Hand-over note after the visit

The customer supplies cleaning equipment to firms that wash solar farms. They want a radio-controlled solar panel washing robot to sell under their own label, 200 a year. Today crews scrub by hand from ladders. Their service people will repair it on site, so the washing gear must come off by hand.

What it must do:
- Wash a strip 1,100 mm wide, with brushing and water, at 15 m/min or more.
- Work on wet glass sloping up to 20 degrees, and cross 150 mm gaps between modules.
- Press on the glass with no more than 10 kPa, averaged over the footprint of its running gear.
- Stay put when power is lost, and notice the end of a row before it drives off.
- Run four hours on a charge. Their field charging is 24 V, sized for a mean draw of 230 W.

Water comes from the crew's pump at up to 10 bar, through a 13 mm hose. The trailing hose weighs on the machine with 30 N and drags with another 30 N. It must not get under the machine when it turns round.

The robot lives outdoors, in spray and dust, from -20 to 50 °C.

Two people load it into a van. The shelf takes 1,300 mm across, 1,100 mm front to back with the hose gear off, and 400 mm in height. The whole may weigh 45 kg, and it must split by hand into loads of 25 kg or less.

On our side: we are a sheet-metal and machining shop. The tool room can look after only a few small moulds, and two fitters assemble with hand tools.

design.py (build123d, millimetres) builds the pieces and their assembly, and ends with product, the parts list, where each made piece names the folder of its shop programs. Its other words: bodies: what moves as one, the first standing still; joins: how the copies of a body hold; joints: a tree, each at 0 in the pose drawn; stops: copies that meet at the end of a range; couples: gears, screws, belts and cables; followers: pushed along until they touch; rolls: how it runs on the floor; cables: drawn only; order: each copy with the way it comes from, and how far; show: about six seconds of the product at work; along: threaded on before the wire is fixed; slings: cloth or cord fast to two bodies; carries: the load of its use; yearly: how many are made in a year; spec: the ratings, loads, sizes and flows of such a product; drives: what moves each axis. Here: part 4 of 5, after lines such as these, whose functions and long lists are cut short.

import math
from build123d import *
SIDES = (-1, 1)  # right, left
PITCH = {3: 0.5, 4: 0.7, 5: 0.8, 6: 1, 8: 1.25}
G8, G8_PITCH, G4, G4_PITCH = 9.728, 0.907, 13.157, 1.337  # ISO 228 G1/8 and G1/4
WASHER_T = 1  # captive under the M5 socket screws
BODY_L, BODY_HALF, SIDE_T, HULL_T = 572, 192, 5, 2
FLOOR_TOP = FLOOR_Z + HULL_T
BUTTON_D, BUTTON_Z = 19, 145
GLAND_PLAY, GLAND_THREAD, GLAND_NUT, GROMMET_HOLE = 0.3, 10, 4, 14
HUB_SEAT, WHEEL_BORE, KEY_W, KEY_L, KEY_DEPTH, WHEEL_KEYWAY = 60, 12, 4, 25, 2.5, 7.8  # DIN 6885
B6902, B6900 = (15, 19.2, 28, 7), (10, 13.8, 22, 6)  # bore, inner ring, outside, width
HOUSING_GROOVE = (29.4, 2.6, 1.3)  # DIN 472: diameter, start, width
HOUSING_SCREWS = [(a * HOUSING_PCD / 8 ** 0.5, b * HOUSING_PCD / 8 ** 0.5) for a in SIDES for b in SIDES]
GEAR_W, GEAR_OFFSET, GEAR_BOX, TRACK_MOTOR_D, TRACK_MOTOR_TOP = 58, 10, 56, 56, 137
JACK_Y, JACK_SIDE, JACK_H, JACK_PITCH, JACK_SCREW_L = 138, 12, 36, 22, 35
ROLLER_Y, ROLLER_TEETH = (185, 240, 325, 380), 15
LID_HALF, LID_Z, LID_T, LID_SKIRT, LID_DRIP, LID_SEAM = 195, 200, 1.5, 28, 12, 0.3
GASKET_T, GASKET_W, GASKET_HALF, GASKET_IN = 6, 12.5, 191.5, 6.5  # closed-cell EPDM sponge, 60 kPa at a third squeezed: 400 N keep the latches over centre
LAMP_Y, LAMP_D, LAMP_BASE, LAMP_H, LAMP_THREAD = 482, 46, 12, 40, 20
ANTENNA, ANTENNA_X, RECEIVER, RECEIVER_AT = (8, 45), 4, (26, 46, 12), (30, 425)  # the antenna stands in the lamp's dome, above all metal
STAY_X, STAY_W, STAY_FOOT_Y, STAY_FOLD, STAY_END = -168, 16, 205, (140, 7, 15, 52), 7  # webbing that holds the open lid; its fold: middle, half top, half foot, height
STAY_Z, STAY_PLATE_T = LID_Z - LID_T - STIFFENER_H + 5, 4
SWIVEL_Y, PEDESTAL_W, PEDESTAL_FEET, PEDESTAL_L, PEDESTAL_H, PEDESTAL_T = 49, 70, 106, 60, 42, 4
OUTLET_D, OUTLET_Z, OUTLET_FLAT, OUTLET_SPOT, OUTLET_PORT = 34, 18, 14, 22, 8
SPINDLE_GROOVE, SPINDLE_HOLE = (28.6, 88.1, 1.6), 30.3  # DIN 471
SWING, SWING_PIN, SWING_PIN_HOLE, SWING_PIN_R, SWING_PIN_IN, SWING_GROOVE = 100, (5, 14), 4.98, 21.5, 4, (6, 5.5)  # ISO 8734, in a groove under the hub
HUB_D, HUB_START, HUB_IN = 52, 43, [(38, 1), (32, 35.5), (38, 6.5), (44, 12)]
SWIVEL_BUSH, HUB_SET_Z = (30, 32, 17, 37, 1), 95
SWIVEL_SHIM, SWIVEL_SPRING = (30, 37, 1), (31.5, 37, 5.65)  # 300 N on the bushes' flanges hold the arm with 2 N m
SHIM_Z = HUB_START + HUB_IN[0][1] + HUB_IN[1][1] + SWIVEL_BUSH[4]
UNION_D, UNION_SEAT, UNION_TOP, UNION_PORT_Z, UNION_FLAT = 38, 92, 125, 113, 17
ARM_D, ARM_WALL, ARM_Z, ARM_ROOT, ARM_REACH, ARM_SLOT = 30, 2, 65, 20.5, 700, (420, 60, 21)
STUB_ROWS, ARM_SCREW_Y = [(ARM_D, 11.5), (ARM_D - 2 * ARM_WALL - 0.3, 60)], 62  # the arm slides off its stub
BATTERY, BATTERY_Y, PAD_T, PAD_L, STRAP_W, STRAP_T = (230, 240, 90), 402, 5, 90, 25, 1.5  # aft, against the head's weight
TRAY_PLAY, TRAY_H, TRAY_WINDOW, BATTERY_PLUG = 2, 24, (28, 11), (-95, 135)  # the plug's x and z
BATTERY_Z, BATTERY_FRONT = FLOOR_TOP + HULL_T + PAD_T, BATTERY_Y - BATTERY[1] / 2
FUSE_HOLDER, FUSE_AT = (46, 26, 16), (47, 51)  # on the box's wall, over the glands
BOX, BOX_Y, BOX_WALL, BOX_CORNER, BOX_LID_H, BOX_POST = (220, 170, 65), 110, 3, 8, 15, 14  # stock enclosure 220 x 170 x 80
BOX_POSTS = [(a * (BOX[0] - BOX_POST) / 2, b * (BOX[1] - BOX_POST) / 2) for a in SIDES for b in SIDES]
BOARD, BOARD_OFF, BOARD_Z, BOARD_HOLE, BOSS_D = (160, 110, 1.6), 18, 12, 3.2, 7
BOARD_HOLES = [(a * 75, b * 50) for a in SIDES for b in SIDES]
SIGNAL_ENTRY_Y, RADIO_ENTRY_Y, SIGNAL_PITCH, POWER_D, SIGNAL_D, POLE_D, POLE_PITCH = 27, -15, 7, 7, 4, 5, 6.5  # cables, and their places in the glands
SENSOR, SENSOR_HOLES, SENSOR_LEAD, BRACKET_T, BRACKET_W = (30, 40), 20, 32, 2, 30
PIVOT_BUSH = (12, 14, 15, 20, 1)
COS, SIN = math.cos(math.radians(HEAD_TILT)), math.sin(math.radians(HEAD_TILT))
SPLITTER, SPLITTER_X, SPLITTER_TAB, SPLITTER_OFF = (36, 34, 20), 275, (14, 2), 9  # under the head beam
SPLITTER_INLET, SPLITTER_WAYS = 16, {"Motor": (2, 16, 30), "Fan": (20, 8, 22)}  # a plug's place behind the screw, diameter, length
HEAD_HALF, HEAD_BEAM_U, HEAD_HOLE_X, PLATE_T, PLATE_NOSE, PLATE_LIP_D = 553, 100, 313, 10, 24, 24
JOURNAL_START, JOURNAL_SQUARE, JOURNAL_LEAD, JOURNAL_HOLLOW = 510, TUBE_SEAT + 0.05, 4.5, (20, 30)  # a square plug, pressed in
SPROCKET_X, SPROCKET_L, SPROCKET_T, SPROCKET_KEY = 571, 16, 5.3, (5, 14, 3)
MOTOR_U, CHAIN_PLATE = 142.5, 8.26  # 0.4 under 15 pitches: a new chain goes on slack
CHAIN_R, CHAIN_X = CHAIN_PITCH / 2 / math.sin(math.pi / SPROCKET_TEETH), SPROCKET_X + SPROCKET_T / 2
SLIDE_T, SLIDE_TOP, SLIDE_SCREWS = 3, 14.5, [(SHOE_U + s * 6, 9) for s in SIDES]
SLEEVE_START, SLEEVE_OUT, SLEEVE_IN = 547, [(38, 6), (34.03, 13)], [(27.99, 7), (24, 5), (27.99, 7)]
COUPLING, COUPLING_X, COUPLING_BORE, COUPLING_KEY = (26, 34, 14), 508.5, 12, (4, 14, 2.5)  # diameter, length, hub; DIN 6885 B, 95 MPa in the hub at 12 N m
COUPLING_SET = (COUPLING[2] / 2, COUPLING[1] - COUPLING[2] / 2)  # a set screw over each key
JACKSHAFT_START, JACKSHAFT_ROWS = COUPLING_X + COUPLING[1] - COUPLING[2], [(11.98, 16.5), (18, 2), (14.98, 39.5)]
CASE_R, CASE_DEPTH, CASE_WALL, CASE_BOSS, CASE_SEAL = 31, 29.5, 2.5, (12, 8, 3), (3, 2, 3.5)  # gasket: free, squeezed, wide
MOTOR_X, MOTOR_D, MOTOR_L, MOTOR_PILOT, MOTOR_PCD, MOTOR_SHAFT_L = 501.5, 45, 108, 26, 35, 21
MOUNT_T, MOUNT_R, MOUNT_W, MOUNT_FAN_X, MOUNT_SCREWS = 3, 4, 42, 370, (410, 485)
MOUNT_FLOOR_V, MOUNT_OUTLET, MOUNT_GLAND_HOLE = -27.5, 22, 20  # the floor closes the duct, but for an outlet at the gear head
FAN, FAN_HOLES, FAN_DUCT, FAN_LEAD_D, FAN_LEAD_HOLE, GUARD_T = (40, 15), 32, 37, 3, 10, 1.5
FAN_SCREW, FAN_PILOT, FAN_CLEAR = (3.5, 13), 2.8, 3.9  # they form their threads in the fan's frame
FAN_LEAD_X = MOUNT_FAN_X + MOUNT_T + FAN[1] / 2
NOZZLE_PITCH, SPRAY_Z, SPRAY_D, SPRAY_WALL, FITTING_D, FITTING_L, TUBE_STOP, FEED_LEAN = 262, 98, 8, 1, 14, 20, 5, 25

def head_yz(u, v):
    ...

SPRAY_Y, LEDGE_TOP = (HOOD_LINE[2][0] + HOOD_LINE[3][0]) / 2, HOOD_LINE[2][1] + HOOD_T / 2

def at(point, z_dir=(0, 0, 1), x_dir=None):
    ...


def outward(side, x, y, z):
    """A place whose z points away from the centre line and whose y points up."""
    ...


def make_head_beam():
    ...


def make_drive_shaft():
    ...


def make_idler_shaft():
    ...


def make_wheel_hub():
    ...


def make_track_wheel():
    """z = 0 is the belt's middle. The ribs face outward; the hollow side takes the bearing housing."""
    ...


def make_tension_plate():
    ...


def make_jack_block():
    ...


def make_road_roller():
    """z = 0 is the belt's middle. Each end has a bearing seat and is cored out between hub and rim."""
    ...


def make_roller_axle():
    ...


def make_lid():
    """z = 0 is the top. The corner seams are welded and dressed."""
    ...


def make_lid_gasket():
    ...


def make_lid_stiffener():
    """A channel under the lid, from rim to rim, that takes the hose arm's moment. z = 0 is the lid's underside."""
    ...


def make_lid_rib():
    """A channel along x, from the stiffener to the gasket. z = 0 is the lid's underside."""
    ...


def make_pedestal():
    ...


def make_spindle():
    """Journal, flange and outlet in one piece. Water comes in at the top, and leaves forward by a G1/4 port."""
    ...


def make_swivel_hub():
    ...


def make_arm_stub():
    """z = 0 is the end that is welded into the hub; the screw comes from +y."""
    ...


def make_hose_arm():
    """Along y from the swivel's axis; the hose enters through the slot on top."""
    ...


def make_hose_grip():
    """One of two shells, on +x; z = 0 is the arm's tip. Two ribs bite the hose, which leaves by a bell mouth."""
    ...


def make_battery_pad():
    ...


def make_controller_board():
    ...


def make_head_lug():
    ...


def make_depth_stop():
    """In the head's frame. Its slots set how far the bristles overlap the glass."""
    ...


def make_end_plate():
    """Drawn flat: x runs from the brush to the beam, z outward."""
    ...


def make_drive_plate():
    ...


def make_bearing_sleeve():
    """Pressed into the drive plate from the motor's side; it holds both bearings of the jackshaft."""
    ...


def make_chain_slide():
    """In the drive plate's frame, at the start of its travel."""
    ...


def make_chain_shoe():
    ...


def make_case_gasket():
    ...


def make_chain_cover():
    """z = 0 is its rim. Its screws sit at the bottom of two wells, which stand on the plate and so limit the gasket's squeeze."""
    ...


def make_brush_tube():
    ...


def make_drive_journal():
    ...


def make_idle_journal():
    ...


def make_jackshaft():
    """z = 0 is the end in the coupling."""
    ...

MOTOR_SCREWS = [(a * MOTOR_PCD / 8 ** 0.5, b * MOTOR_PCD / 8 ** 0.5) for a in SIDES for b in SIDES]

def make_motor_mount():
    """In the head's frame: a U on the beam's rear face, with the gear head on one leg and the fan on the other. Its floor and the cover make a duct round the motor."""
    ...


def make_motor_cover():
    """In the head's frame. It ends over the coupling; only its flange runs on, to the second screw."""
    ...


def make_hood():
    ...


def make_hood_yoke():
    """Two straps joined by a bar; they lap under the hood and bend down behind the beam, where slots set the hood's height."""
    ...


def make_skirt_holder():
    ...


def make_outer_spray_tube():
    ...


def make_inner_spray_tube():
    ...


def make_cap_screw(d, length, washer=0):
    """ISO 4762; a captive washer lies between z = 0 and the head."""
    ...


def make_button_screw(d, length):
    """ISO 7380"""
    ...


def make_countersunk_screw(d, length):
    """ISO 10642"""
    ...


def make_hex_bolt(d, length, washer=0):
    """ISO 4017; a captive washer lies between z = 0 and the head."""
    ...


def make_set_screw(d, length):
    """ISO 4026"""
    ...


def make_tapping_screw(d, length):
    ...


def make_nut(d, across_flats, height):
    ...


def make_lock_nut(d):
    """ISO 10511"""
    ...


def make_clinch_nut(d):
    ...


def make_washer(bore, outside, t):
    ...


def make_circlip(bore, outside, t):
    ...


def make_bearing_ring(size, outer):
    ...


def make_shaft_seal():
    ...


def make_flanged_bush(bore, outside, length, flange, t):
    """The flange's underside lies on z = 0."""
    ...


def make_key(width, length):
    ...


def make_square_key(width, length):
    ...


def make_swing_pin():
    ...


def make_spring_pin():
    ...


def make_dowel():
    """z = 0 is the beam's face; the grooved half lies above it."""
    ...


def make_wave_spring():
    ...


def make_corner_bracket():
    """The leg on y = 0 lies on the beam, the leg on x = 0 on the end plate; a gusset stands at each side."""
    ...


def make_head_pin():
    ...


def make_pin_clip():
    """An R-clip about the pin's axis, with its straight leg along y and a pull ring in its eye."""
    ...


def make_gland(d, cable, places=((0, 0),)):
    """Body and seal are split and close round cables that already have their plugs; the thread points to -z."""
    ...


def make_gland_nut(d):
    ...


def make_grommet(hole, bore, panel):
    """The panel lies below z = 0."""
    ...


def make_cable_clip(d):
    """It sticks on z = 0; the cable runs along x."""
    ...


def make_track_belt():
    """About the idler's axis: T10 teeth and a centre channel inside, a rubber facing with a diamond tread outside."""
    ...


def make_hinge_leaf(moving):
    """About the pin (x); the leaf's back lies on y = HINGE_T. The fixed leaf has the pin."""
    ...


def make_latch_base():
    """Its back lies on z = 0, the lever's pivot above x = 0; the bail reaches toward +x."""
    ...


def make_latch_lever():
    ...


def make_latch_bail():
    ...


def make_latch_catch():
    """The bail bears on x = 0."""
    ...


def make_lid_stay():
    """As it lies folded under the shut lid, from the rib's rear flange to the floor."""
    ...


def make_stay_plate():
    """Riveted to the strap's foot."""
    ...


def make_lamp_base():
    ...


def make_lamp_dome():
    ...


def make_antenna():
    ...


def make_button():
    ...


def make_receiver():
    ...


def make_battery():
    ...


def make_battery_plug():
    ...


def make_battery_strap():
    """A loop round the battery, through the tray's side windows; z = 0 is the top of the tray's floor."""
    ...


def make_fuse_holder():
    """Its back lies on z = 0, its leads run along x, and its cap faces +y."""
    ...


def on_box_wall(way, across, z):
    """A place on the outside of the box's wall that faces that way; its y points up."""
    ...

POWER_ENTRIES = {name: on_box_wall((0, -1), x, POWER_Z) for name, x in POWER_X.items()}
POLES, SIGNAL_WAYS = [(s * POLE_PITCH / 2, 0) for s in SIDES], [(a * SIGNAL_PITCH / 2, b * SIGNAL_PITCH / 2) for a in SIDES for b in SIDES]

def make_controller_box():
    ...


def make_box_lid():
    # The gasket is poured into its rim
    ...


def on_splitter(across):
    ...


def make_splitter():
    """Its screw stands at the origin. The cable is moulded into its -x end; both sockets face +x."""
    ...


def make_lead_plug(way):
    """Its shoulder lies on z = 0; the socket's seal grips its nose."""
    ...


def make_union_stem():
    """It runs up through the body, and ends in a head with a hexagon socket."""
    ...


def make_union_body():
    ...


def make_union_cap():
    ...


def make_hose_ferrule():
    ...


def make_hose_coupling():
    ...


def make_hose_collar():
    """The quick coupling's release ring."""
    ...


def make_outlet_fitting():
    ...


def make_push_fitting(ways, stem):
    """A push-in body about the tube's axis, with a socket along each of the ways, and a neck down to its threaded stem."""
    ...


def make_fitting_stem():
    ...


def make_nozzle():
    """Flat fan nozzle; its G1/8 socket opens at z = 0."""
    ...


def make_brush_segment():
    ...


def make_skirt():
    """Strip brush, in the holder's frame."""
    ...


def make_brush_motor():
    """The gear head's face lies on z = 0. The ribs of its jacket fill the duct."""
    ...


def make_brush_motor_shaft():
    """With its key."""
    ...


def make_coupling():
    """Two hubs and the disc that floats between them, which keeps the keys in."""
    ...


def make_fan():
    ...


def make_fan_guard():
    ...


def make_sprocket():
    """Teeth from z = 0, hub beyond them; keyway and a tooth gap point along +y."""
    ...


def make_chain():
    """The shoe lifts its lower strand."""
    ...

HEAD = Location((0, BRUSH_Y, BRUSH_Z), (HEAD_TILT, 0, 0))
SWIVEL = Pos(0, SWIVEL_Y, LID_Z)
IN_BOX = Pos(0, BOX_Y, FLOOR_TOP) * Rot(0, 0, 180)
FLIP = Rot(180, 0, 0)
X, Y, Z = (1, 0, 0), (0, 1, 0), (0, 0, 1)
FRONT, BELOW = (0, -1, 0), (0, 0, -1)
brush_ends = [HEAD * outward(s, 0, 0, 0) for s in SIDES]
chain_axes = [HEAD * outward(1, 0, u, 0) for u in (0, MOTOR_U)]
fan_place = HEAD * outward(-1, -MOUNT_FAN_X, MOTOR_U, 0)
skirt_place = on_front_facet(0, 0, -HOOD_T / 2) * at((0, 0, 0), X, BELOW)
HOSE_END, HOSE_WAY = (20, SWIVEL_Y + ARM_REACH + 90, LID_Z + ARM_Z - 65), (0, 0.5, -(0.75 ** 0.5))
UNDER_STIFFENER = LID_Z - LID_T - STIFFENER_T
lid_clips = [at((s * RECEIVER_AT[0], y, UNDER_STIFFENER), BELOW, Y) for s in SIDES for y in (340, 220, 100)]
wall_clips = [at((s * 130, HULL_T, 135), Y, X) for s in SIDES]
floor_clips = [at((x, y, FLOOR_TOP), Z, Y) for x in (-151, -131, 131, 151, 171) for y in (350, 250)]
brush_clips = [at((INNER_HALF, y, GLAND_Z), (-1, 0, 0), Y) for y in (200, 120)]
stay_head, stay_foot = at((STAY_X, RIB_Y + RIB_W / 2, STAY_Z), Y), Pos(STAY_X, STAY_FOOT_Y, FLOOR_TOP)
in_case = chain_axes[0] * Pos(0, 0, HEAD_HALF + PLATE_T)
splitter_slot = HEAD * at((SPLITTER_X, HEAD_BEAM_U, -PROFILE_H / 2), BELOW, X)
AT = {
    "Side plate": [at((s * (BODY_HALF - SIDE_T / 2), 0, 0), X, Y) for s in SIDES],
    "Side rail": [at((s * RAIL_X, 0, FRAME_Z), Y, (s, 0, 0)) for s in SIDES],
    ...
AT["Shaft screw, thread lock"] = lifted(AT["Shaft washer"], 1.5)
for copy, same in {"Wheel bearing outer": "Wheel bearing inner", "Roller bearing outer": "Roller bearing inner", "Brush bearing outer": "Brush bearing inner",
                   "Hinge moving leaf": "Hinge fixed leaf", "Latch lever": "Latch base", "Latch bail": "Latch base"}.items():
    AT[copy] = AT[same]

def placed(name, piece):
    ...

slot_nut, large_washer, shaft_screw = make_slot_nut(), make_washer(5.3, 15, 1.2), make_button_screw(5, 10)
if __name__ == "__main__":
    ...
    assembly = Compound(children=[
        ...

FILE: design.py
        *placed("Housing screw", make_cap_screw(5, 20)),  # Housing screw
        *placed("Wheel bearing inner", make_bearing_ring(B6902, False)),  # Wheel bearing inner
        *placed("Wheel bearing outer", make_bearing_ring(B6902, True)),  # Wheel bearing outer
        *placed("Housing circlip", make_circlip(23.6, HOUSING_GROOVE[0], 1.2)),  # Housing circlip
        *placed("Shaft seal", make_shaft_seal()),  # Shaft seal
        *placed("Drive shaft", make_drive_shaft()),  # Drive shaft
        *placed("Idler shaft", make_idler_shaft()),  # Idler shaft
        *placed("Wheel key", make_key(KEY_W, KEY_L)),  # Wheel key
        *placed("Track wheel", make_track_wheel()),  # Track wheel
        *placed("Wheel hub", make_wheel_hub()),  # Wheel hub
        *placed("Wheel washer", large_washer),  # Wheel washer
        *placed("Wheel screw, thread lock", shaft_screw),  # Wheel screw, thread lock
        *placed("Tension plate", make_tension_plate()),  # Tension plate
        *placed("Jack block", make_jack_block()),  # Jack block
        *placed("Jack block screw", make_cap_screw(5, 16)),  # Jack block screw
        *placed("Jack screw", make_hex_bolt(5, JACK_SCREW_L)),  # Jack screw
        *placed("Jack nut", make_nut(5, 8, 4.7)),  # Jack nut
        *placed("Roller axle", make_roller_axle()),  # Roller axle
        *placed("Axle screw", make_cap_screw(8, 16)),  # Axle screw
        *placed("Road roller", make_road_roller()),  # Road roller
        *placed("Roller bearing inner", make_bearing_ring(B6900, False)),  # Roller bearing inner
        *placed("Roller bearing outer", make_bearing_ring(B6900, True)),  # Roller bearing outer
        *placed("Roller washer", large_washer),  # Roller washer
        *placed("Roller screw, thread lock", shaft_screw),  # Roller screw, thread lock
        *placed("Track belt", make_track_belt()),  # Track belt
        *placed("Battery pad", make_battery_pad()),  # Battery pad
        Pos(0, BATTERY_Y, BATTERY_Z) * make_battery(),  # Battery-1
        Pos(0, BATTERY_Y, FLOOR_TOP + HULL_T) * make_battery_strap(),  # Battery strap-1
        Location((BATTERY_PLUG[0], BATTERY_FRONT, BATTERY_PLUG[1]), (0, 0, 180)) * make_battery_plug(),  # Battery plug-1
        IN_BOX * on_box_wall((0, -1), *FUSE_AT) * make_fuse_holder(),  # Main fuse-1
        IN_BOX * make_controller_box(),  # Controller box-1
        *placed("Box nut", make_clinch_nut(4)),  # Box nut
        *placed("Box screw", make_button_screw(4, 8)),  # Box screw
        IN_BOX * POWER_ENTRIES["battery"] * make_gland(20, POLE_D, POLES),  # Battery gland-1
        *placed("Signal gland", make_gland(25, SIGNAL_D, SIGNAL_WAYS)),  # Signal gland
        *placed("Signal gland nut", make_gland_nut(25)),  # Signal gland nut
        IN_BOX * Pos(0, BOARD_OFF, BOARD_Z) * make_controller_board(),  # Controller board-1
        *placed("Board screw", make_button_screw(3, 6)),  # Board screw
        IN_BOX * Pos(0, 0, BOX[2]) * make_box_lid(),  # Box lid-1
        *placed("Box lid screw", make_cap_screw(4, 16)),  # Box lid screw
        at((0, BODY_L, BUTTON_Z), Y) * make_button(),  # Power button-1
        at((0, BODY_L - HULL_T, BUTTON_Z), FRONT) * make_nut(BUTTON_D, 22, 3),  # Button nut-1
        *placed("Cable clip", make_cable_clip(SIGNAL_D)),  # Cable clip
        *placed("Brush cable clip", make_cable_clip(POWER_D)),  # Brush cable clip
        Pos(0, 0, LID_Z) * make_lid(),  # Lid-1
        Pos(0, BODY_L / 2, LID_Z - LID_T - GASKET_T) * make_lid_gasket(),  # Lid gasket-1
        *placed("Hinge fixed leaf", make_hinge_leaf(False)),  # Hinge fixed leaf
        *placed("Hinge moving leaf", make_hinge_leaf(True)),  # Hinge moving leaf
        *placed("Hinge screw", make_countersunk_screw(4, 10)),  # Hinge screw
        *placed("Hinge nut", make_clinch_nut(4)),  # Hinge nut
        *placed("Latch base", make_latch_base()),  # Latch base
        *placed("Latch lever", make_latch_lever()),  # Latch lever
        *placed("Latch bail", make_latch_bail()),  # Latch bail
        *placed("Latch catch", make_latch_catch()),  # Latch catch
        *placed("Latch screw, thread lock", make_button_screw(3, 6)),  # Latch screw, thread lock
        *placed("Latch nut", make_clinch_nut(3)),  # Latch nut
        Pos(0, LAMP_Y, LID_Z) * make_lamp_base(),  # Lamp base-1
        Pos(0, LAMP_Y, LID_Z + LAMP_BASE) * make_lamp_dome(),  # Lamp dome-1
        at((0, LAMP_Y, LID_Z - LID_T), BELOW) * make_nut(LAMP_THREAD, 26, 5),  # Lamp nut-1
        Pos(0, 0, LID_Z - LID_T) * make_lid_stiffener(),  # Lid stiffener-1
        *placed("Lid rib", make_lid_rib()),  # Lid rib
        Pos(STAY_X, 0, 0) * make_lid_stay(),  # Lid stay-1
        stay_foot * Pos(0, 0, STRAP_T) * make_stay_plate(),  # Stay plate-1
        stay_head * Pos(0, 0, STRAP_T) * make_washer(4.3, 12, 1),  # Stay washer-1
        stay_head * Pos(0, 0, STRAP_T + 1) * make_button_screw(4, 8),  # Stay screw, thread lock-1
        stay_foot * Pos(0, 0, -HULL_T) * FLIP * make_button_screw(4, 8),  # Stay foot screw-1
        at((*RECEIVER_AT, UNDER_STIFFENER), BELOW, X) * make_receiver(),  # Radio receiver-1
        Pos(ANTENNA_X, LAMP_Y, LID_Z - 12) * make_antenna(),  # Antenna-1
        SWIVEL * make_pedestal(),  # Pedestal-1
        *placed("Pedestal screw", make_cap_screw(5, 18, WASHER_T)),  # Pedestal screw
        *placed("Pedestal nut", make_lock_nut(5)),  # Pedestal nut
        SWIVEL * at((0, -OUTLET_FLAT, OUTLET_Z), FRONT) * make_outlet_fitting(),  # Outlet fitting-1
        SWIVEL * make_spindle(),  # Spindle-1
        *placed("Spindle screw, thread lock", make_cap_screw(5, 12)),  # Spindle screw, thread lock

        SWIVEL * Pos(0, -SWING_PIN_R, PEDESTAL_H - PEDESTAL_T - SWING_PIN_IN) * make_swing_pin(),  # Swing stop pin-1
        SWIVEL * Pos(0, 0, SPINDLE_GROOVE[1] + 0.05) * make_circlip(SPINDLE_GROOVE[0], 35.6, 1.5),  # Spindle circlip-1
        SWIVEL * make_swivel_hub(),  # Swivel hub-1
        *placed("Swivel bush", make_flanged_bush(*SWIVEL_BUSH)),  # Swivel bush
        *placed("Swivel shim", make_washer(SWIVEL_SHIM[0] + 0.1, *SWIVEL_SHIM[1:])),  # Swivel shim
        SWIVEL * Pos(0, 0, SHIM_Z + SWIVEL_SHIM[2]) * make_wave_spring(),  # Swivel wave spring-1
        SWIVEL * at((0, ARM_ROOT, ARM_Z), Y, X) * make_arm_stub(),  # Arm stub-1
        SWIVEL * Pos(0, 0, ARM_Z) * make_hose_arm(),  # Hose arm-1
        SWIVEL * at((0, ARM_SCREW_Y, ARM_Z - ARM_D / 2), BELOW) * shaft_screw,  # Arm screw, thread lock-1
        SWIVEL * make_union_stem(),  # Union stem-1
        SWIVEL * make_union_body(),  # Union body-1
        SWIVEL * make_union_cap(),  # Union cap-1
        SWIVEL * at((0, HUB_D / 2, HUB_SET_Z), Y) * make_set_screw(4, 6),  # Union set screw, thread lock-1
        SWIVEL * at((0, UNION_FLAT, UNION_PORT_Z), Y) * make_hose_ferrule(),  # Hose ferrule-1
        at(HOSE_END, HOSE_WAY) * make_hose_coupling(),  # Hose coupling-1
        at(HOSE_END, HOSE_WAY) * make_hose_collar(),  # Hose collar-1
        *placed("Hose grip", make_hose_grip()),  # Hose grip
        *placed("Grip screw", make_tapping_screw(2.9, 6.5)),  # Grip screw
        *placed("Head pin", make_head_pin()),  # Head pin
        *placed("Pin washer", make_washer(13, 24, 2.5)),  # Pin washer
        *placed("Pin clip", make_pin_clip()),  # Pin clip
        HEAD * outward(1, 0, HEAD_BEAM_U, 0) * make_head_beam(),  # Head beam-1
        *placed("Head nut", slot_nut),  # Head nut
        *placed("Head lug", make_head_lug()),  # Head lug
        *placed("Lug dowel", make_dowel()),  # Lug dowel
        *placed("Pivot bush", make_flanged_bush(*PIVOT_BUSH)),  # Pivot bush
        *placed("Lug screw", make_cap_screw(5, 14, WASHER_T)),  # Lug screw
        HEAD * make_depth_stop(),  # Depth stop-1
        *placed("Depth screw", make_cap_screw(5, 12, WASHER_T)),  # Depth screw
        make_hood(),  # Hood-1
        make_hood_yoke(),  # Hood yoke-1
        *placed("Corner bracket", make_corner_bracket()),  # Corner bracket
        *placed("Corner screw", make_button_screw(5, 8)),  # Corner screw
        *placed("Hood screw", make_cap_screw(5, 10, WASHER_T)),  # Hood screw
        skirt_place * make_skirt_holder(),  # Skirt holder-1
        skirt_place * make_skirt(),  # Skirt-1
        *placed("Skirt screw", make_button_screw(4, 10)),  # Skirt screw
        *placed("Skirt nut", make_lock_nut(4)),  # Skirt nut
        *placed("Nozzle", make_nozzle()),  # Nozzle
        *placed("Tee stem", make_fitting_stem()),  # Tee stem
        *placed("Nozzle tee", make_push_fitting([X, (-1, 0, 0)], True)),  # Nozzle tee
        *placed("Elbow stem", make_fitting_stem()),  # Elbow stem
        *placed("Nozzle elbow", make_push_fitting([X], True)),  # Nozzle elbow
        Pos(0, SPRAY_Y, SPRAY_Z) * Rot(-FEED_LEAN, 0, 0) * make_push_fitting([X, (-1, 0, 0), Z], False),  # Feed tee-1
        *placed("Outer spray tube", make_outer_spray_tube()),  # Outer spray tube
        *placed("Inner spray tube", make_inner_spray_tube()),  # Inner spray tube
        HEAD * at((-HEAD_HALF, 0, 0), (-1, 0, 0), Y) * make_end_plate(),  # End plate-1
        chain_axes[0] * Pos(0, 0, HEAD_HALF) * make_drive_plate(),  # Drive plate-1
        *placed("Plate screw", make_countersunk_screw(5, 20)),  # Plate screw
        *placed("Corner nut", make_lock_nut(5)),  # Corner nut
        chain_axes[1] * Pos(0, 0, SLEEVE_START) * make_bearing_sleeve(),  # Bearing sleeve-1
        *placed("Brush bearing inner", make_bearing_ring(B6902, False)),  # Brush bearing inner
        *placed("Brush bearing outer", make_bearing_ring(B6902, True)),  # Brush bearing outer
        brush_ends[1] * make_brush_tube(),  # Brush tube-1
        *placed("Brush segment", make_brush_segment()),  # Brush segment
        brush_ends[0] * Pos(0, 0, JOURNAL_START) * make_idle_journal(),  # Idle journal-1
        brush_ends[1] * Pos(0, 0, JOURNAL_START) * make_drive_journal(),  # Drive journal-1
        *placed("Brush pin", make_spring_pin()),  # Brush pin
        HEAD * make_motor_mount(),  # Motor mount-1
        *placed("Mount screw, thread lock", make_button_screw(5, 8)),  # Mount screw, thread lock
        chain_axes[1] * Pos(0, 0, MOTOR_X) * make_brush_motor(),  # Brush motor-1
        chain_axes[1] * Pos(0, 0, MOTOR_X) * make_brush_motor_shaft(),  # Brush motor shaft-1
        *placed("Motor screw, thread lock", make_hex_bolt(4, 10, 0.8)),  # Motor screw, thread lock
        chain_axes[1] * Pos(0, 0, COUPLING_X) * make_coupling(),  # Motor coupling-1
        chain_axes[1] * Pos(0, 0, JACKSHAFT_START) * make_jackshaft(),  # Jackshaft-1
        *placed("Coupling key", make_square_key(*COUPLING_KEY[:2])),  # Coupling key
        *placed("Coupling set screw, thread lock", make_set_screw(4, 6)),  # Coupling set screw, thread lock
        *placed("Jackshaft spacer", make_washer(B6902[0], 19, SLEEVE_IN[1][1])),  # Jackshaft spacer
        in_case * make_washer(B6902[0], 19, SPROCKET_X - HEAD_HALF - PLATE_T),  # Journal spacer-1
        *placed("Sprocket key", make_key(*SPROCKET_KEY[:2])),  # Sprocket key
        *placed("Sprocket", make_sprocket()),  # Sprocket
        *placed("Shaft washer", make_washer(5.3, 19, 1.5)),  # Shaft washer
        *placed("Shaft screw, thread lock", shaft_screw),  # Shaft screw, thread lock
        chain_axes[0] * Pos(0, 0, CHAIN_X) * make_chain(),  # Chain-1
        in_case * make_chain_slide(),  # Chain slide-1
        in_case * Pos(0, 0, SLIDE_T) * make_chain_shoe(),  # Chain shoe-1
        *placed("Shoe screw, thread lock", make_button_screw(3, 16)),  # Shoe screw, thread lock
        *placed("Slide screw, thread lock", make_hex_bolt(4, 10, 0.8)),  # Slide screw, thread lock
        in_case * make_case_gasket(),  # Case gasket-1
        in_case * Pos(0, 0, CASE_SEAL[1]) * make_chain_cover(),  # Chain cover-1
        *placed("Case screw", make_button_screw(4, 10)),  # Case screw
        fan_place * Pos(0, 0, -MOUNT_T - FAN[1]) * make_fan(),  # Fan-1
        fan_place * make_fan_guard(),  # Fan guard-1
        *placed("Fan screw", make_tapping_screw(*FAN_SCREW)),  # Fan screw
        HEAD * at((FAN_LEAD_X, MOTOR_U, MOUNT_FLOOR_V - MOUNT_T / 2), BELOW) * make_grommet(FAN_LEAD_HOLE, FAN_LEAD_D, MOUNT_T),  # Fan grommet-1
        splitter_slot * make_splitter(),  # Cable splitter-1
        splitter_slot * Pos(0, 0, SPLITTER_TAB[1]) * make_cap_screw(5, 8, WASHER_T),  # Splitter screw-1
        splitter_slot * on_splitter(SPLITTER_WAYS["Motor"][0]) * make_lead_plug("Motor"),  # Motor plug-1
        splitter_slot * on_splitter(SPLITTER_WAYS["Fan"][0]) * make_lead_plug("Fan"),  # Fan plug-1
        HEAD * make_motor_cover(),  # Motor cover-1
        *placed("Cover screw", make_cap_screw(5, 8, WASHER_T)),  # Cover screw
    ])


# ---------------------------------------------------------------- product data

def every(*names):
    return [f"{name}-{k + 1}" for name in names for k in range(len(AT.get(name, [0])))]


def some(name, *numbers):
    return [f"{name}-{n}" for n in numbers]


def joined(first, second, how):
    """Copy by copy; a single copy on either side goes with all on the other."""
    count = max(len(first), len(second))
    return [[first[k * len(first) // count], second[k * len(second) // count], how] for k in range(count)]


def xyz(vector):
    return [round(c, 4) + 0.0 for c in Vector(vector)]


def on_head(x, u, v):
    return xyz((x, *head_yz(u, v)))


def step(copies, way=None, travel=30):
    return {"put": copies, "from": xyz(way), "travel": travel} if way else {"put": copies}


def put(name, *numbers, travel=30, sign=1):
    """Steps that bring copies in along their own z; those that come the same way share a step."""
    ways = {}
    for n in numbers or range(1, len(AT[name]) + 1):
        ways.setdefault(tuple(xyz(AT[name][n - 1].z_axis.direction * sign)), []).append(f"{name}-{n}")
    return [step(copies, way, travel) for way, copies in ways.items()]


def group(name, steps, way, travel):
    return [{"group": name, "steps": steps}, step([f"@{name}"], way, travel)]


def made(folder, material, finish, **more):
    return {"folder": folder, "material": material, "finish": finish, **more}


def bought(name, material, finish, grams, **more):
    return {"bought": name, "material": material, "finish": finish, "grams": grams, **more}


def stainless(name):
    return {"bought": name, "material": "stainless steel 304", "finish": "stainless steel"}


def thread(male, d, start, end, pitch=None):
    ends = [(0, 0, z) if isinstance(z, (int, float)) else z for z in (start, end)]
    return {"male": male, "d": d, "pitch": pitch or PITCH[d], "from": xyz(ends[0]), "to": xyz(ends[1])}


def washer_screw(length):
    return bought(f"socket cap screw M5x{length} with captive washer, stainless A2", "stainless steel 304", "stainless steel", round(2.2 + 0.13 * length, 1),
                  threads=[thread(True, 5, 0, WASHER_T - length)])


def gland(d, what, grams):
    return bought(f"split cable gland M{d}x1.5, IP67, with slit seal for {what}", "PA6", "black plastic", grams, threads=[thread(True, d, 0, -GLAND_THREAD, 1.5)])


def panel_nut(name, d, pitch, height, grams):
    return bought(name, "brass", "nickel", grams, threads=[thread(False, d, 0, height, pitch)])


def lead(d, finish, *points):
    return {"d": d, "finish": finish, "through": [[body, xyz(point), xyz(Vector(way).normalized())] for body, point, way in points]}


def on(body, side, *points):
    """Points of a cable as they lie on the left; side -1 mirrors them."""
    return [(body, *((side * v.X, v.Y, v.Z) for v in map(Vector, point))) for point in points]


SHEET, BAR, SECTION, SHAFT_STEEL = "aluminium 5052-H32", "aluminium 6061-T6", "aluminium 6063-T6", "stainless steel 303"
GREY, WHITE, BLACK, BLUE_GREY = "#3d4a54 paint", "#e9ebf2 paint", "#16181c paint", "#66788a paint"
U, V = (0, COS, SIN), (0, -SIN, COS)
DOWN_V, BACK_U, MINUS_X = (0, SIN, -COS), (0, -COS, -SIN), (-1, 0, 0)
WHEEL_NAMES = ["right track", "left track", "right idler", "left idler"]
ROLLER_NAMES = [f"{side} roller {k + 1}" for side in ("right", "left") for k in range(len(ROLLER_Y))]
LATCH_NAMES = ["right latch", "left latch"]

SLOT_NUT = bought("T-slot nut with spring ball for 20 series profile, slot 6, M5, stainless", "stainless steel 304", "stainless steel", 2.4, threads=[thread(False, 5, -0.9, -5.3)])
DOWEL = bought("half-length grooved pin ISO 8745 4 x 10, stainless", "stainless steel 303", "stainless steel", 1)
HEX_SCREW = bought("hexagon screw M4x10 with captive washer, stainless A2", "stainless steel 304", "stainless steel", 1.9, threads=[thread(True, 4, 0, -9.2)])
# 40 W at 3,000 rpm, 40:1 and 85 % give 4.3 N m at 75 rpm; running light it makes 82 rpm, or 20 m/min. On 20 degrees a track needs 3.5 N m, and holding it 2.6
TRACK_MOTOR = "hypoid gear motor 24 V 40 W, 40:1, 4.3 N m, IP65, hollow shaft 12 mm, with spring-applied brake 0.3 N m, Hall encoder and suppression capacitors"
# 0.21 N m at 6,750 rpm, 27:1 and 81 % give 4.6 N m at 250 rpm
BRUSH_MOTOR = ("sealed planetary gear motor 45 mm with finned aluminium jacket, 24 V 150 W, class F, 27:1, 250 rpm, 4.6 N m, IP67, "
               "with NTC thermistor 10k, shaft seal, cable gland, 4-core lead and suppression capacitors")
QUICK_COUPLING = "crimped hose end with quick coupling G1/2, for 13 mm hose"
HINGE = "butt hinge 40 x 40, black zinc alloy"
LATCH = "toggle latch 60 x 20, wire bail, stainless, 500 N"
LAMP = "dome signal lamp with buzzer, LED ring 24 V 1.5 W, hollow M20 stud, IP65"
STAY = "webbing check strap 16 x 330, polyester, with an eyelet and a tapped M4 end plate"
UNION = "rotary union for water, G1/4, 90 degrees, brass, EPDM seals, 16 bar, with sealant-coated stem and 8 mm hexagon socket"
TEE, ELBOW = (f"push-in {kind} G1/8 with sealant-coated thread, nickel-plated brass, 8 mm tube, swivelling, for water, 16 bar at 60 C" for kind in ("branch tee", "elbow"))
NOSE_UNIT = "free roller 50 x 20, soft rubber tyre on aluminium core, sealed stainless ball bearings, axle tapped M8"
LARGE_WASHER = bought("large washer ISO 7093 M5, stainless A2", "stainless steel 304", "stainless steel", 1.5)

pieces = {
    "Hull": made("hull", SHEET, GREY),
    "Side plate": made("side_plate", SHEET, GREY),
    "Motor well": made("motor_well", SHEET, GREY),
    "Battery tray": made("battery_tray", SHEET, GREY),
    "Side rail": made("side_rail", SECTION, GREY),
    "Front beam": made("front_beam", SECTION, GREY),
    "Rail block": made("rail_block", BAR, GREY),
    "Pivot bracket": made("pivot_bracket", BAR, BLUE_GREY),
    "Stop bracket": made("stop_bracket", BAR, BLUE_GREY),
    "Nose bracket": made("nose_bracket", SHEET, BLUE_GREY),
    "Front sensor bracket": made("front_sensor_bracket", SHEET, GREY),
    "Rear sensor bracket": made("rear_sensor_bracket", SHEET, GREY),
    "Wheel housing": made("wheel_housing", BAR, "aluminium"),
    "Drive shaft": made("drive_shaft", SHAFT_STEEL, "stainless steel"),
    "Idler shaft": made("idler_shaft", SHAFT_STEEL, "stainless steel"),
    "Track wheel": made("track_wheel", "PA6-GF30", "#d9d8cf plastic"),
    "Wheel hub": made("wheel_hub", SHAFT_STEEL, "stainless steel"),
    "Tension plate": made("tension_plate", BAR, "aluminium"),
    "Jack block": made("jack_block", BAR, "aluminium"),
    "Roller axle": made("roller_axle", SHAFT_STEEL, "stainless steel"),
    "Road roller": made("road_roller", "PA6-GF30", "#d9d8cf plastic"),
    "Battery pad": made("battery_pad", "foam", "black foam"),
    "Controller board": made("controller_board", "FR4", "green"),
    "Lid": made("lid", SHEET, WHITE),
    "Lid gasket": made("lid_gasket", "foam", "black foam"),
    "Lid stiffener": made("lid_stiffener", SHEET, "aluminium"),
    "Lid rib": made("lid_rib", SHEET, "aluminium"),
    "Pedestal": made("pedestal", "structural steel S355", BLUE_GREY),
    "Spindle": made("spindle", "brass C360", "brass"),
    "Swivel hub": made("swivel_hub", BAR, BLUE_GREY),
    "Arm stub": made("arm_stub", BAR, BLUE_GREY),
    "Hose arm": made("hose_arm", BAR, BLUE_GREY),
    "Hose grip": made("hose_grip", "PA12", "#4a5560 plastic"),
    "Head beam": made("head_beam", SECTION, GREY),
    "Head lug": made("head_lug", BAR, BLUE_GREY),
    "Depth stop": made("depth_stop", SHEET, BLUE_GREY),
    "Hood": made("hood", SHEET, WHITE),
    "Hood yoke": made("hood_yoke", SHEET, WHITE),
    "Skirt holder": made("skirt_holder", SECTION, "aluminium"),
    "Outer spray tube": made("outer_spray_tube", "PA12", "black plastic"),  # both are cut from 8 x 6 tube, rated for 16 bar at 60 C
    "Inner spray tube": made("inner_spray_tube", "PA12", "black plastic"),
    "End plate": made("end_plate", BAR, BLUE_GREY),
    "Drive plate": made("drive_plate", BAR, BLUE_GREY),
    "Brush tube": made("brush_tube", SECTION, "aluminium"),
    "Idle journal": made("idle_journal", SHAFT_STEEL, "stainless steel"),
    "Drive journal": made("drive_journal", SHAFT_STEEL, "stainless steel"),
    "Jackshaft": made("jackshaft", SHAFT_STEEL, "stainless steel"),
    "Bearing sleeve": made("bearing_sleeve", BAR, BLUE_GREY),
    "Chain slide": made("chain_slide", SHEET, "aluminium"),
    "Chain shoe": made("chain_shoe", "PA12", "#e9ebf2 plastic"),
    "Case gasket": made("case_gasket", "foam", "black foam"),
    "Motor mount": made("motor_mount", SHEET, BLACK),
    "Motor cover": made("motor_cover", SHEET, BLACK),
    "Chain cover": made("chain_cover", "ASA", "#66788a plastic"),

    "Track motor": bought(TRACK_MOTOR, "aluminium", "#30343a paint", 2100, threads=[
        thread(False, 5, (s * GEAR_W / 2, y, z), (s * (GEAR_W / 2 - 12), y, z)) for s in SIDES for y, z in HOUSING_SCREWS]),
    "Track motor output": bought(TRACK_MOTOR, "steel", "steel", 80),
    "Nose roller": bought(NOSE_UNIT, "aluminium", "aluminium", 70, threads=[thread(False, 8, 0, 14)]),
    "Nose tyre": bought(NOSE_UNIT, "rubber EPDM", "black rubber", 20),
    "Track belt": bought("endless track belt T10, 96 teeth, 75 wide, centre channel, with rubber EPDM diamond tread", "rubber EPDM", "black rubber", 800),
    "Brush motor": bought(BRUSH_MOTOR, "steel", "#26282c paint", 880, threads=[thread(False, 4, (x, y, 0), (x, y, -8)) for x, y in MOTOR_SCREWS]),
    "Brush motor shaft": bought(BRUSH_MOTOR, "steel", "steel", 25),
    "Motor coupling": bought("Oldham coupling 26 x 34, stainless hubs with 12 mm bores, keyways and M4 tapped holes, bronze disc, 10 N m, 20 N m peak", "stainless steel 303", "stainless steel", 105,
                             threads=[thread(False, 4, (0, COUPLING[0] / 2, z), (0, WHEEL_KEYWAY, z)) for z in COUPLING_SET]),
    "Sprocket": bought("sprocket 06B-1, 14 teeth, hardened, nickel-plated, bore 15 with keyway", "steel C45", "nickel", 90),
    "Chain": bought("roller chain 06B-1, 44 pitches, nickel-plated, greased, with connecting link", "steel", "nickel", 170),
    "Brush segment": bought("roller brush segment 140 x 100, soft nylon bristles 0.3 mm, square bore 30", "nylon bristles", "#b9bab2 plastic", 127),
    "Skirt": bought("strip brush 1100 x 35, soft nylon bristles, crimped back", "nylon bristles", "#7d7a6c plastic", 90),
    "Fan": bought("fan 40 x 40 x 15, 24 V 2.4 W, 24 m3/h, 100 Pa, IP68, with lead", "PBT", "black plastic", 28),
    "Fan guard": bought("wire fan guard 40 mm", "stainless steel 304", "stainless steel", 4),
    "Battery": bought("lithium-ion battery 7S 24 V 50 Ah, in an IP65 case with carrying handle, with 60 A protection board, thermistor and XT90 socket", "ABS", "#24272b plastic", 8750),
    "Battery plug": bought("XT90 plug with sealing boot, 45 A", "PA6", "#e8b800 plastic", 12),
    "Main fuse": bought("sealed in-line fuse holder with blade fuse 40 A 32 V, 6 mm2 leads, with foam tape", "PA6", "black plastic", 20),
    "Controller box": bought("enclosure base 220 x 170 x 65, polycarbonate V0, IP67, with brass inserts, supplied drilled", "PC", "#b4b7bc plastic", 370, threads=[
        *[thread(False, 3, (x, BOARD_OFF + y, BOARD_Z), (x, BOARD_OFF + y, BOARD_Z - 7)) for x, y in BOARD_HOLES], *[thread(False, 4, (x, y, BOX[2]), (x, y, BOX[2] - 12)) for x, y in BOX_POSTS]]),
    "Box lid": bought("enclosure lid 220 x 170 x 15, polycarbonate V0, IP67, with poured gasket", "PC", "#b4b7bc plastic", 170),
    "Battery strap": bought("hook-and-loop strap 25 x 900", "fabric", "black fabric", 25),
    "Power button": bought("latching push button switch 19 mm, 24 V 3 A, IP67", "stainless steel 304", "stainless steel", 24, threads=[thread(True, BUTTON_D, 0, -24, 1)]),
    "Button nut": panel_nut("panel nut M19x1", BUTTON_D, 1, 3, 3),
    "Radio receiver": bought("radio receiver 2.4 GHz, 5 V, serial output, U.FL antenna socket, potted, with foam tape", "ABS", "black plastic", 16),
    "Antenna": bought("stub antenna 2.4 GHz, 8 x 45, with coaxial lead and U.FL plug", "ABS", "black plastic", 4),
    "Edge sensor": bought("ultrasonic distance sensor 5 V, 20 to 500 mm, IP67, with lead", "ABS", "black plastic", 45, threads=[
        thread(False, 3, (a * SENSOR_HOLES / 2, b * SENSOR_HOLES / 2, 0), (a * SENSOR_HOLES / 2, b * SENSOR_HOLES / 2, -6)) for a in SIDES for b in SIDES]),
    "Lamp base": bought(LAMP, "PC", "black plastic", 30, threads=[thread(True, LAMP_THREAD, 0, -12, 1.5)]),
    "Lamp dome": bought(LAMP, "PC", "#eef0f4 plastic", 15),
    "Lamp nut": panel_nut("panel nut M20x1.5", LAMP_THREAD, 1.5, 5, 9),
    "Brush connector": bought("in-line cable connector, 6 poles (2 x 20 A, 4 x 5 A), keyed, IP68, plug and socket", "PA6", "black plastic", 18),
    "Cable splitter": bought("moulded Y splitter on a 6-core cable, with keyed sockets of 4 poles (2 x 20 A, 2 x 5 A) and 2 poles (5 A), IP68", "PA6", "black plastic", 30),
    "Motor plug": bought("push-lock cable plug, 4 poles (2 x 20 A, 2 x 5 A), keyed, IP68", "PA6", "black plastic", 9),
    "Fan plug": bought("push-lock cable plug, 2 poles, 5 A, keyed, IP68", "PA6", "black plastic", 2),
    "Fan grommet": bought("slit grommet for 10 mm hole, 3 mm panel, 3 mm cable", "rubber EPDM", "black rubber", 0.7),
    "Rating plate": bought("self-adhesive rating plate 65 x 24 x 0.5, anodised", "aluminium", "aluminium", 2),
    "Connector clip": bought("P-clip 20 mm, nylon", "PA6", "black plastic", 3),
    "Sensor gland": gland(16, "a 4 mm cable", 7),
    "Power gland": gland(20, "a 7 mm cable", 11),
    "Battery gland": gland(20, "two 5 mm leads", 11),
    "Signal gland": gland(25, "four 4 mm cables", 18),
    "Blanking plug": bought("blanking plug M20x1.5 with vent membrane", "PA6", "black plastic", 5, threads=[thread(True, 20, 0, -GLAND_THREAD, 1.5)]),
    **{name: panel_nut(f"gland lock nut M{d}x1.5", d, 1.5, GLAND_NUT, grams) for name, d, grams in (("Sensor gland nut", 16, 5), ("Port nut", 20, 6), ("Signal gland nut", 25, 10))},
    "Sensor grommet": bought("slit sealing grommet for 14 mm hole, 5 mm panel, 4 mm cable", "rubber EPDM", "black rubber", 1.6),
    "Drain valve": bought("duckbill drain valve for 6 mm hole, 2 mm panel", "rubber EPDM", "black rubber", 0.2),
    "Vent membrane": bought("self-adhesive vent membrane 89 x 26, ePTFE on polyester, IP67", "fabric", "black fabric", 0.6),
    "Lid stay": bought(STAY, "fabric", "black fabric", 6),
    "Stay plate": bought(STAY, "stainless steel 304", "stainless steel", 6.5, threads=[thread(False, 4, 0, STAY_PLATE_T)]),
    "Corner bracket": bought("gusseted corner bracket 30 x 30 x 38 for 20 x 40 profile, die-cast", "aluminium A380", GREY, 19),
    "Cable clip": bought("self-adhesive cable clip 19 x 19, for 4 mm cable", "PA6", "black plastic", 0.8),
    "Brush cable clip": bought("self-adhesive cable clip 19 x 19, for 7 mm cable", "PA6", "black plastic", 1),
    "Handle": bought("inclined bridge handle, 120 mm centres, glass-filled nylon", "PA6-GF30", "#f59a14 plastic", 70),
    "Hinge fixed leaf": bought(HINGE, "zinc alloy", BLACK, 26),
    "Hinge moving leaf": bought(HINGE, "zinc alloy", BLACK, 22),
    "Latch base": bought(LATCH, "stainless steel 304", "stainless steel", 4.6),
    "Latch lever": bought(LATCH, "stainless steel 304", "stainless steel", 6.6),
    "Latch bail": bought(LATCH, "stainless steel 304", "stainless steel", 3.1),
    "Latch catch": bought("catch plate for toggle latch 60 x 20, stainless", "stainless steel 304", "stainless steel", 2.6),
    "Union stem": bought(UNION, "stainless steel 304", "stainless steel", 34, threads=[thread(True, G4, UNION_SEAT, UNION_SEAT - 9, G4_PITCH)]),
    "Union body": bought(UNION, "brass", "brass", 250, threads=[thread(False, G4, (0, UNION_FLAT, UNION_PORT_Z), (0, UNION_FLAT - 8.5, UNION_PORT_Z), G4_PITCH)]),
    "Union cap": bought("press-in cover cap 17.4 for the rotary union, brass", "brass", "brass", 2.6),
    "Hose ferrule": bought("crimped hose end G1/4 with O-ring, for 13 mm hose", "stainless steel 304", "stainless steel", 35, threads=[thread(True, G4, 0, -8, G4_PITCH)]),
    "Hose coupling": bought(QUICK_COUPLING, "brass", "nickel", 62),
    "Hose collar": bought(QUICK_COUPLING, "acetal (POM)", "#eef0f4 plastic", 5),
    "Outlet fitting": bought("push-in fitting G1/4 with O-ring, 8 mm tube, for water, 16 bar at 60 C", "brass", "brass", 20, threads=[thread(True, G4, 0, -OUTLET_PORT, G4_PITCH)]),
    "Nozzle": bought("wide flat fan nozzle 145 degrees, 2 mm, G1/8 socket", "stainless steel 316", "stainless steel", 10, threads=[thread(False, G8, 0, -8, G8_PITCH)]),
    "Tee stem": bought(TEE, "brass", "nickel", 8, threads=[thread(True, G8, 0, -8, G8_PITCH)]),
    "Elbow stem": bought(ELBOW, "brass", "nickel", 8, threads=[thread(True, G8, 0, -8, G8_PITCH)]),
    "Nozzle tee": bought(TEE, "brass", "nickel", 42),
    "Nozzle elbow": bought(ELBOW, "brass", "nickel", 29),
    "Feed tee": bought("push-in union tee, nickel-plated brass, 8 mm tube, for water, 16 bar at 60 C", "brass", "nickel", 43),

    **{f"{place} bearing {ring}": bought(f"ball bearing {size}-2RS, sealed, stainless", "stainless steel 420", "stainless steel", grams)
       for place, size, weights in (("Wheel", 6902, (5, 11)), ("Brush", 6902, (5, 11)), ("Roller", 6900, (3, 7))) for ring, grams in zip(("inner", "outer"), weights)},
    "Shaft seal": bought("rotary shaft seal 15 x 26 x 7, FKM", "rubber FKM", "black rubber", 4),
    "Swing stop pin": bought("dowel pin ISO 8734 5 m6 x 14, hardened stainless C1", "stainless steel 420", "stainless steel", 2.1),
    "Swivel bush": bought("flanged plastic plain bush 30 x 32 x 17", "acetal (POM)", "#d8c98a plastic", 3),
    "Swivel shim": bought("shim ring 30 x 37 x 1, stainless", "stainless steel 304", "stainless steel", 2.9),
    "Swivel wave spring": bought("crest-to-crest wave spring for 30 mm shaft and 38 mm bore, 5 turns of 0.8 strip, 8.5 free, 300 N at 5.65, stainless", "stainless spring steel 301", "stainless steel", 10, flexible=True),
    "Pivot bush": bought("flanged plastic plain bush 12 x 14 x 15", "acetal (POM)", "#d8c98a plastic", 1.2),
    "Housing circlip": bought("internal circlip DIN 472 28 x 1.2, stainless", "stainless spring steel 301", "stainless steel", 1.8, flexible=True),
    "Spindle circlip": bought("external circlip DIN 471 30 x 1.5, stainless", "stainless spring steel 301", "stainless steel", 3.3, flexible=True),
    "Wheel key": bought("parallel key DIN 6885 A 4 x 4 x 25, stainless", "stainless steel 316", "stainless steel", 3),
    "Sprocket key": bought("parallel key DIN 6885 A 5 x 5 x 14, stainless", "stainless steel 316", "stainless steel", 2.5),
    "Coupling key": bought("parallel key DIN 6885 B 4 x 4 x 14, stainless", "stainless steel 316", "stainless steel", 1.8),
    "Bracket dowel": DOWEL, "Lug dowel": DOWEL,
    "Brush pin": bought("slotted spring pin ISO 8752 5 x 45, stainless", "stainless spring steel 301", "stainless steel", 4.4),
    "Head pin": bought("clevis pin ISO 2341 B 12 x 40, stainless", "stainless steel 304", "stainless steel", 44),
    "Pin clip": bought("R-clip 2.5 mm for 12 mm pin, with pull ring, stainless", "stainless spring steel 301", "stainless steel", 4, flexible=True),
    "Pin washer": stainless("ISO7089 M12"),
    "Wheel washer": LARGE_WASHER, "Roller washer": LARGE_WASHER,
    "Shaft washer": bought("penny washer 5.3 x 19 x 1.5, stainless A2", "stainless steel 304", "stainless steel", 3),
    "Jackshaft spacer": bought("spacer ring 15 x 19 x 5, stainless", "stainless steel 304", "stainless steel", 4.2),
    "Journal spacer": bought("spacer ring 15 x 19 x 8, stainless", "stainless steel 304", "stainless steel", 6.7),
    "Stay washer": bought("large washer ISO 7093 M4, stainless A2", "stainless steel 304", "stainless steel", 0.8),
    "Rail nut": SLOT_NUT, "Beam nut": SLOT_NUT, "Head nut": SLOT_NUT,
    "Box nut": stainless("CLINCH M4"), "Hinge nut": stainless("CLINCH M4"), "Latch nut": stainless("CLINCH M3"), "Wall nut": stainless("CLINCH M5"),
    "Jack nut": stainless("ISO4032 M5"), "Skirt nut": stainless("ISO10511 M4"), "Pedestal nut": stainless("ISO10511 M5"), "Corner nut": stainless("ISO10511 M5"),
    "Motor screw, thread lock": HEX_SCREW, "Slide screw, thread lock": HEX_SCREW,
    **{name: bought(f"button head sealing screw M4x{length}, with O-ring and nylon patch, stainless A2", "stainless steel 304", "stainless steel", 1.2, threads=[thread(True, 4, 0, -length)])
       for name, length in (("Box screw", 8), ("Stay foot screw", 8), ("Case screw", 10))},
    "Pedestal screw": washer_screw(18), "Depth screw": washer_screw(12), "Nose screw": washer_screw(12), "Hood screw": washer_screw(10),
    **{name: washer_screw(14) for name in ("Handle screw", "Bracket screw", "Lug screw")},
    **{name: washer_screw(8) for name in ("Sensor bracket screw", "Cover screw", "Splitter screw")},
    **{name: stainless(size) for size, names in {
        "ISO4762 M4x16": ["Box lid screw"], "ISO4762 M5x16": ["Jack block screw"], "ISO4762 M5x18": ["Rail screw", "Wall screw"], "ISO4762 M5x20": ["Block screw", "Housing screw"],
        "ISO4762 M5x12": ["Spindle screw, thread lock"], "ISO4762 M5x25": ["Beam screw"], f"ISO4017 M5x{JACK_SCREW_L}": ["Jack screw"], "ISO4762 M8x16": ["Axle screw", "Nose axle screw"],
        "ISO7380 M3x6": ["Sensor screw", "Latch screw, thread lock", "Board screw"], "ISO7380 M3x16": ["Shoe screw, thread lock"],
        "ISO7380 M4x8": ["Stay screw, thread lock"], "ISO7380 M4x10": ["Skirt screw"], "ISO7380 M5x8": ["Mount screw, thread lock", "Corner screw"],
        "ISO7380 M5x10": ["Wheel screw, thread lock", "Roller screw, thread lock", "Shaft screw, thread lock", "Arm screw, thread lock"],
        "ISO10642 M4x10": ["Hinge screw"], "ISO10642 M5x20": ["Plate screw"], "ISO4026 M4x6": ["Union set screw, thread lock", "Coupling set screw, thread lock"],
        "TAPPING 2.9x6.5": ["Grip screw"], "TAPPING 3.5x13": ["Fan screw"]}.items() for name in names},
}

WHEEL_SHAFTS = every("Drive shaft", "Idler shaft")
bodies = {
    "frame": ["Hull-1"],
    **{name: [WHEEL_SHAFTS[k], *(f"{piece}-{k + 1}" for piece in ("Wheel key", "Track wheel", "Wheel hub", "Wheel washer", "Wheel screw, thread lock")), *some("Wheel bearing inner", 2 * k + 1, 2 * k + 2),
              *([f"Wheel key-{k + 5}", f"Track motor output-{k + 1}"] if k < 2 else [])] for k, name in enumerate(WHEEL_NAMES)},
    **{name: [f"Road roller-{k + 1}", *some("Roller bearing outer", 2 * k + 1, 2 * k + 2)] for k, name in enumerate(ROLLER_NAMES)},
    "head": every("Head beam", "Head nut", "Head lug", "Pivot bush", "Lug screw", "Depth screw", "Hood screw", "Corner bracket", "Corner screw", "End plate",
                  "Drive plate", "Plate screw", "Brush bearing outer", "Motor mount", "Mount screw, thread lock", "Brush motor", "Motor screw, thread lock", "Chain", "Chain cover", "Case screw", "Fan",
                  "Fan guard", "Fan screw", "Motor cover", "Cover screw", "Lug dowel", "Corner nut", "Bearing sleeve", "Chain slide", "Chain shoe", "Shoe screw, thread lock",
                  "Slide screw, thread lock", "Case gasket", "Fan grommet", "Cable splitter", "Splitter screw", "Motor plug", "Fan plug"),
    "hood": every("Hood", "Hood yoke", "Skirt holder", "Skirt", "Skirt screw", "Skirt nut", "Nozzle", "Tee stem", "Nozzle tee", "Elbow stem", "Nozzle elbow", "Feed tee",
                  "Outer spray tube", "Inner spray tube"),
    "depth stop": every("Depth stop"),
    "brush": [*every("Brush tube", "Brush segment", "Idle journal", "Drive journal", "Brush pin"), *some("Brush bearing inner", 1, 2), "Sprocket-1", "Sprocket key-1",
              "Journal spacer-1", *some("Shaft washer", 1, 3), *some("Shaft screw, thread lock", 1, 3)],
    "brush motor shaft": [*every("Brush motor shaft", "Motor coupling", "Coupling key", "Coupling set screw, thread lock", "Jackshaft", "Jackshaft spacer"), *some("Brush bearing inner", 3, 4),
                          "Sprocket-2", "Sprocket key-2", "Shaft washer-2", "Shaft screw, thread lock-2"],
    "lid": [*every("Lid", "Lid gasket", "Hinge moving leaf", "Latch catch", "Lamp base", "Lamp dome", "Lamp nut", "Lid stiffener", "Pedestal", "Pedestal screw", "Swing stop pin",
                   "Outlet fitting", "Spindle", "Spindle screw, thread lock", "Spindle circlip", "Union stem", "Pedestal nut", "Lid rib", "Radio receiver", "Antenna", "Swivel shim", "Swivel wave spring"),
            *every("Cable clip")[:len(lid_clips)], "Stay washer-1", "Stay screw, thread lock-1",
            *(f"{name}-{n}" for name in ("Hinge screw", "Hinge nut", "Latch screw, thread lock", "Latch nut") for n in range(5, 9))],
    "arm": every("Swivel hub", "Swivel bush", "Arm stub", "Hose arm", "Arm screw, thread lock", "Union body", "Union cap", "Union set screw, thread lock", "Hose ferrule", "Hose grip", "Grip screw",
                 "Hose coupling", "Hose collar"),  # the coupling hangs on the hose's free end, and the hose swings with the arm
    **{name: [f"Latch lever-{k + 1}"] for k, name in enumerate(LATCH_NAMES)},
    **{f"{name} bail": [f"Latch bail-{k + 1}"] for k, name in enumerate(LATCH_NAMES)},
}

joins = [
    *joined(every("Side plate", "Motor well", "Battery tray"), ["Hull-1"], "weld"),  # TIG; the tray is stitched
    *joined(every("Side plate"), ["Motor well-1"], "weld"),
    ["Hood yoke-1", "Hood-1", "weld"],  # spot welds
    ["Arm stub-1", "Swivel hub-1", "weld"],  # TIG, all round
    *joined(every("Lid rib"), ["Lid stiffener-1"], "weld"),  # TIG, at the flanges
    *joined(every("Track wheel"), every("Wheel hub"), "overmould"),
    *joined(every("Bracket dowel", "Lug dowel"), every("Pivot bracket", "Head lug"), "press"),
    *joined([*every("Box nut", "Wall nut"), *some("Hinge nut", 1, 2, 3, 4), *some("Latch nut", 1, 2, 3, 4)], ["Hull-1"], "press"),
    *joined([*some("Hinge nut", 5, 6, 7, 8), *some("Latch nut", 5, 6, 7, 8)], ["Lid-1"], "press"),
    *joined(every("Wheel bearing inner"), WHEEL_SHAFTS, "press"),
    *joined(every("Shaft seal"), every("Wheel housing"), "press"),
    *joined(every("Roller bearing outer"), every("Road roller"), "press"),
    *joined(every("Brush bearing outer"), ["End plate-1", "Drive plate-1", "Bearing sleeve-1", "Bearing sleeve-1"], "press"),  # with retaining compound as well
    ["Bearing sleeve-1", "Drive plate-1", "press"],
    ["Union cap-1", "Union body-1", "press"],
    *joined(every("Swivel bush"), ["Swivel hub-1"], "press"),
    *joined(every("Pivot bush"), every("Head lug"), "press"),
    *joined(["Swing stop pin-1"], every("Pedestal", "Spindle"), "press"),
    *joined(every("Idle journal", "Drive journal"), ["Brush tube-1"], "press"),  # with retaining compound, which keeps the water out
    *joined(every("Brush pin"), every("Idle journal", "Drive journal"), "press"),
    ["Skirt-1", "Skirt holder-1", "crimp"],
    *joined(every("Battery pad"), ["Battery tray-1"], "glue"),  # self-adhesive, as are the gaskets, the clips, the membranes and the tapes
    ["Lid gasket-1", "Lid-1", "glue"],
    ["Case gasket-1", "Drive plate-1", "glue"],
    ["Main fuse-1", "Controller box-1", "glue"],
    ["Rating plate-1", "Side plate-1", "glue"],
    *joined(every("Vent membrane"), ["Hull-1"], "glue"),
    *joined(every("Lid stiffener", "Lid rib"), ["Lid-1"], "glue"),  # structural adhesive
    ["Pedestal-1", "Lid-1", "glue"],  # its screws hold it; it is only bedded in sealant, which also fills their holes
    *joined(every("Cable clip", "Brush cable clip"), ["Lid stiffener-1"] * len(lid_clips) + ["Hull-1"] * len(wall_clips + floor_clips) + ["Side plate-2"] * len(brush_clips), "glue"),
    ["Radio receiver-1", "Lid stiffener-1", "glue"],
    ["Antenna-1", "Lamp base-1", "glue"],  # silicone

    ["Battery plug-1", "Battery-1", "press"],  # it is pulled by hand; sprung contacts hold it
    *joined(every("Motor plug", "Fan plug"), ["Cable splitter-1"], "press"),  # pushed in by hand; seal and lock hold them
    ["Battery strap-1", "Battery tray-1", "tie"],
    *joined(every("Pin clip"), every("Head pin"), "clamp"),
    *joined(every("Nozzle tee", "Nozzle elbow"), every("Tee stem", "Elbow stem"), "crimp"),  # as sold; the stem turns until it is screwed home
    ["Brush connector-2", "Connector clip-1", "clamp"],
    *joined(every("Outer spray tube"), every("Nozzle elbow"), "press"),  # these four: toothed collets grip the tubes, and let go when pressed
    *joined(every("Outer spray tube"), every("Nozzle tee"), "press"),
    *joined(every("Inner spray tube"), every("Nozzle tee"), "press"),
    *joined(every("Inner spray tube"), ["Feed tee-1"], "press"),
]


def hinge(name, parent, point, axis=X, **more):
    return {"name": name, "type": "hinge", "on": parent, "moves": more.pop("moves", name), "at": xyz(point), "axis": xyz(axis), **more}
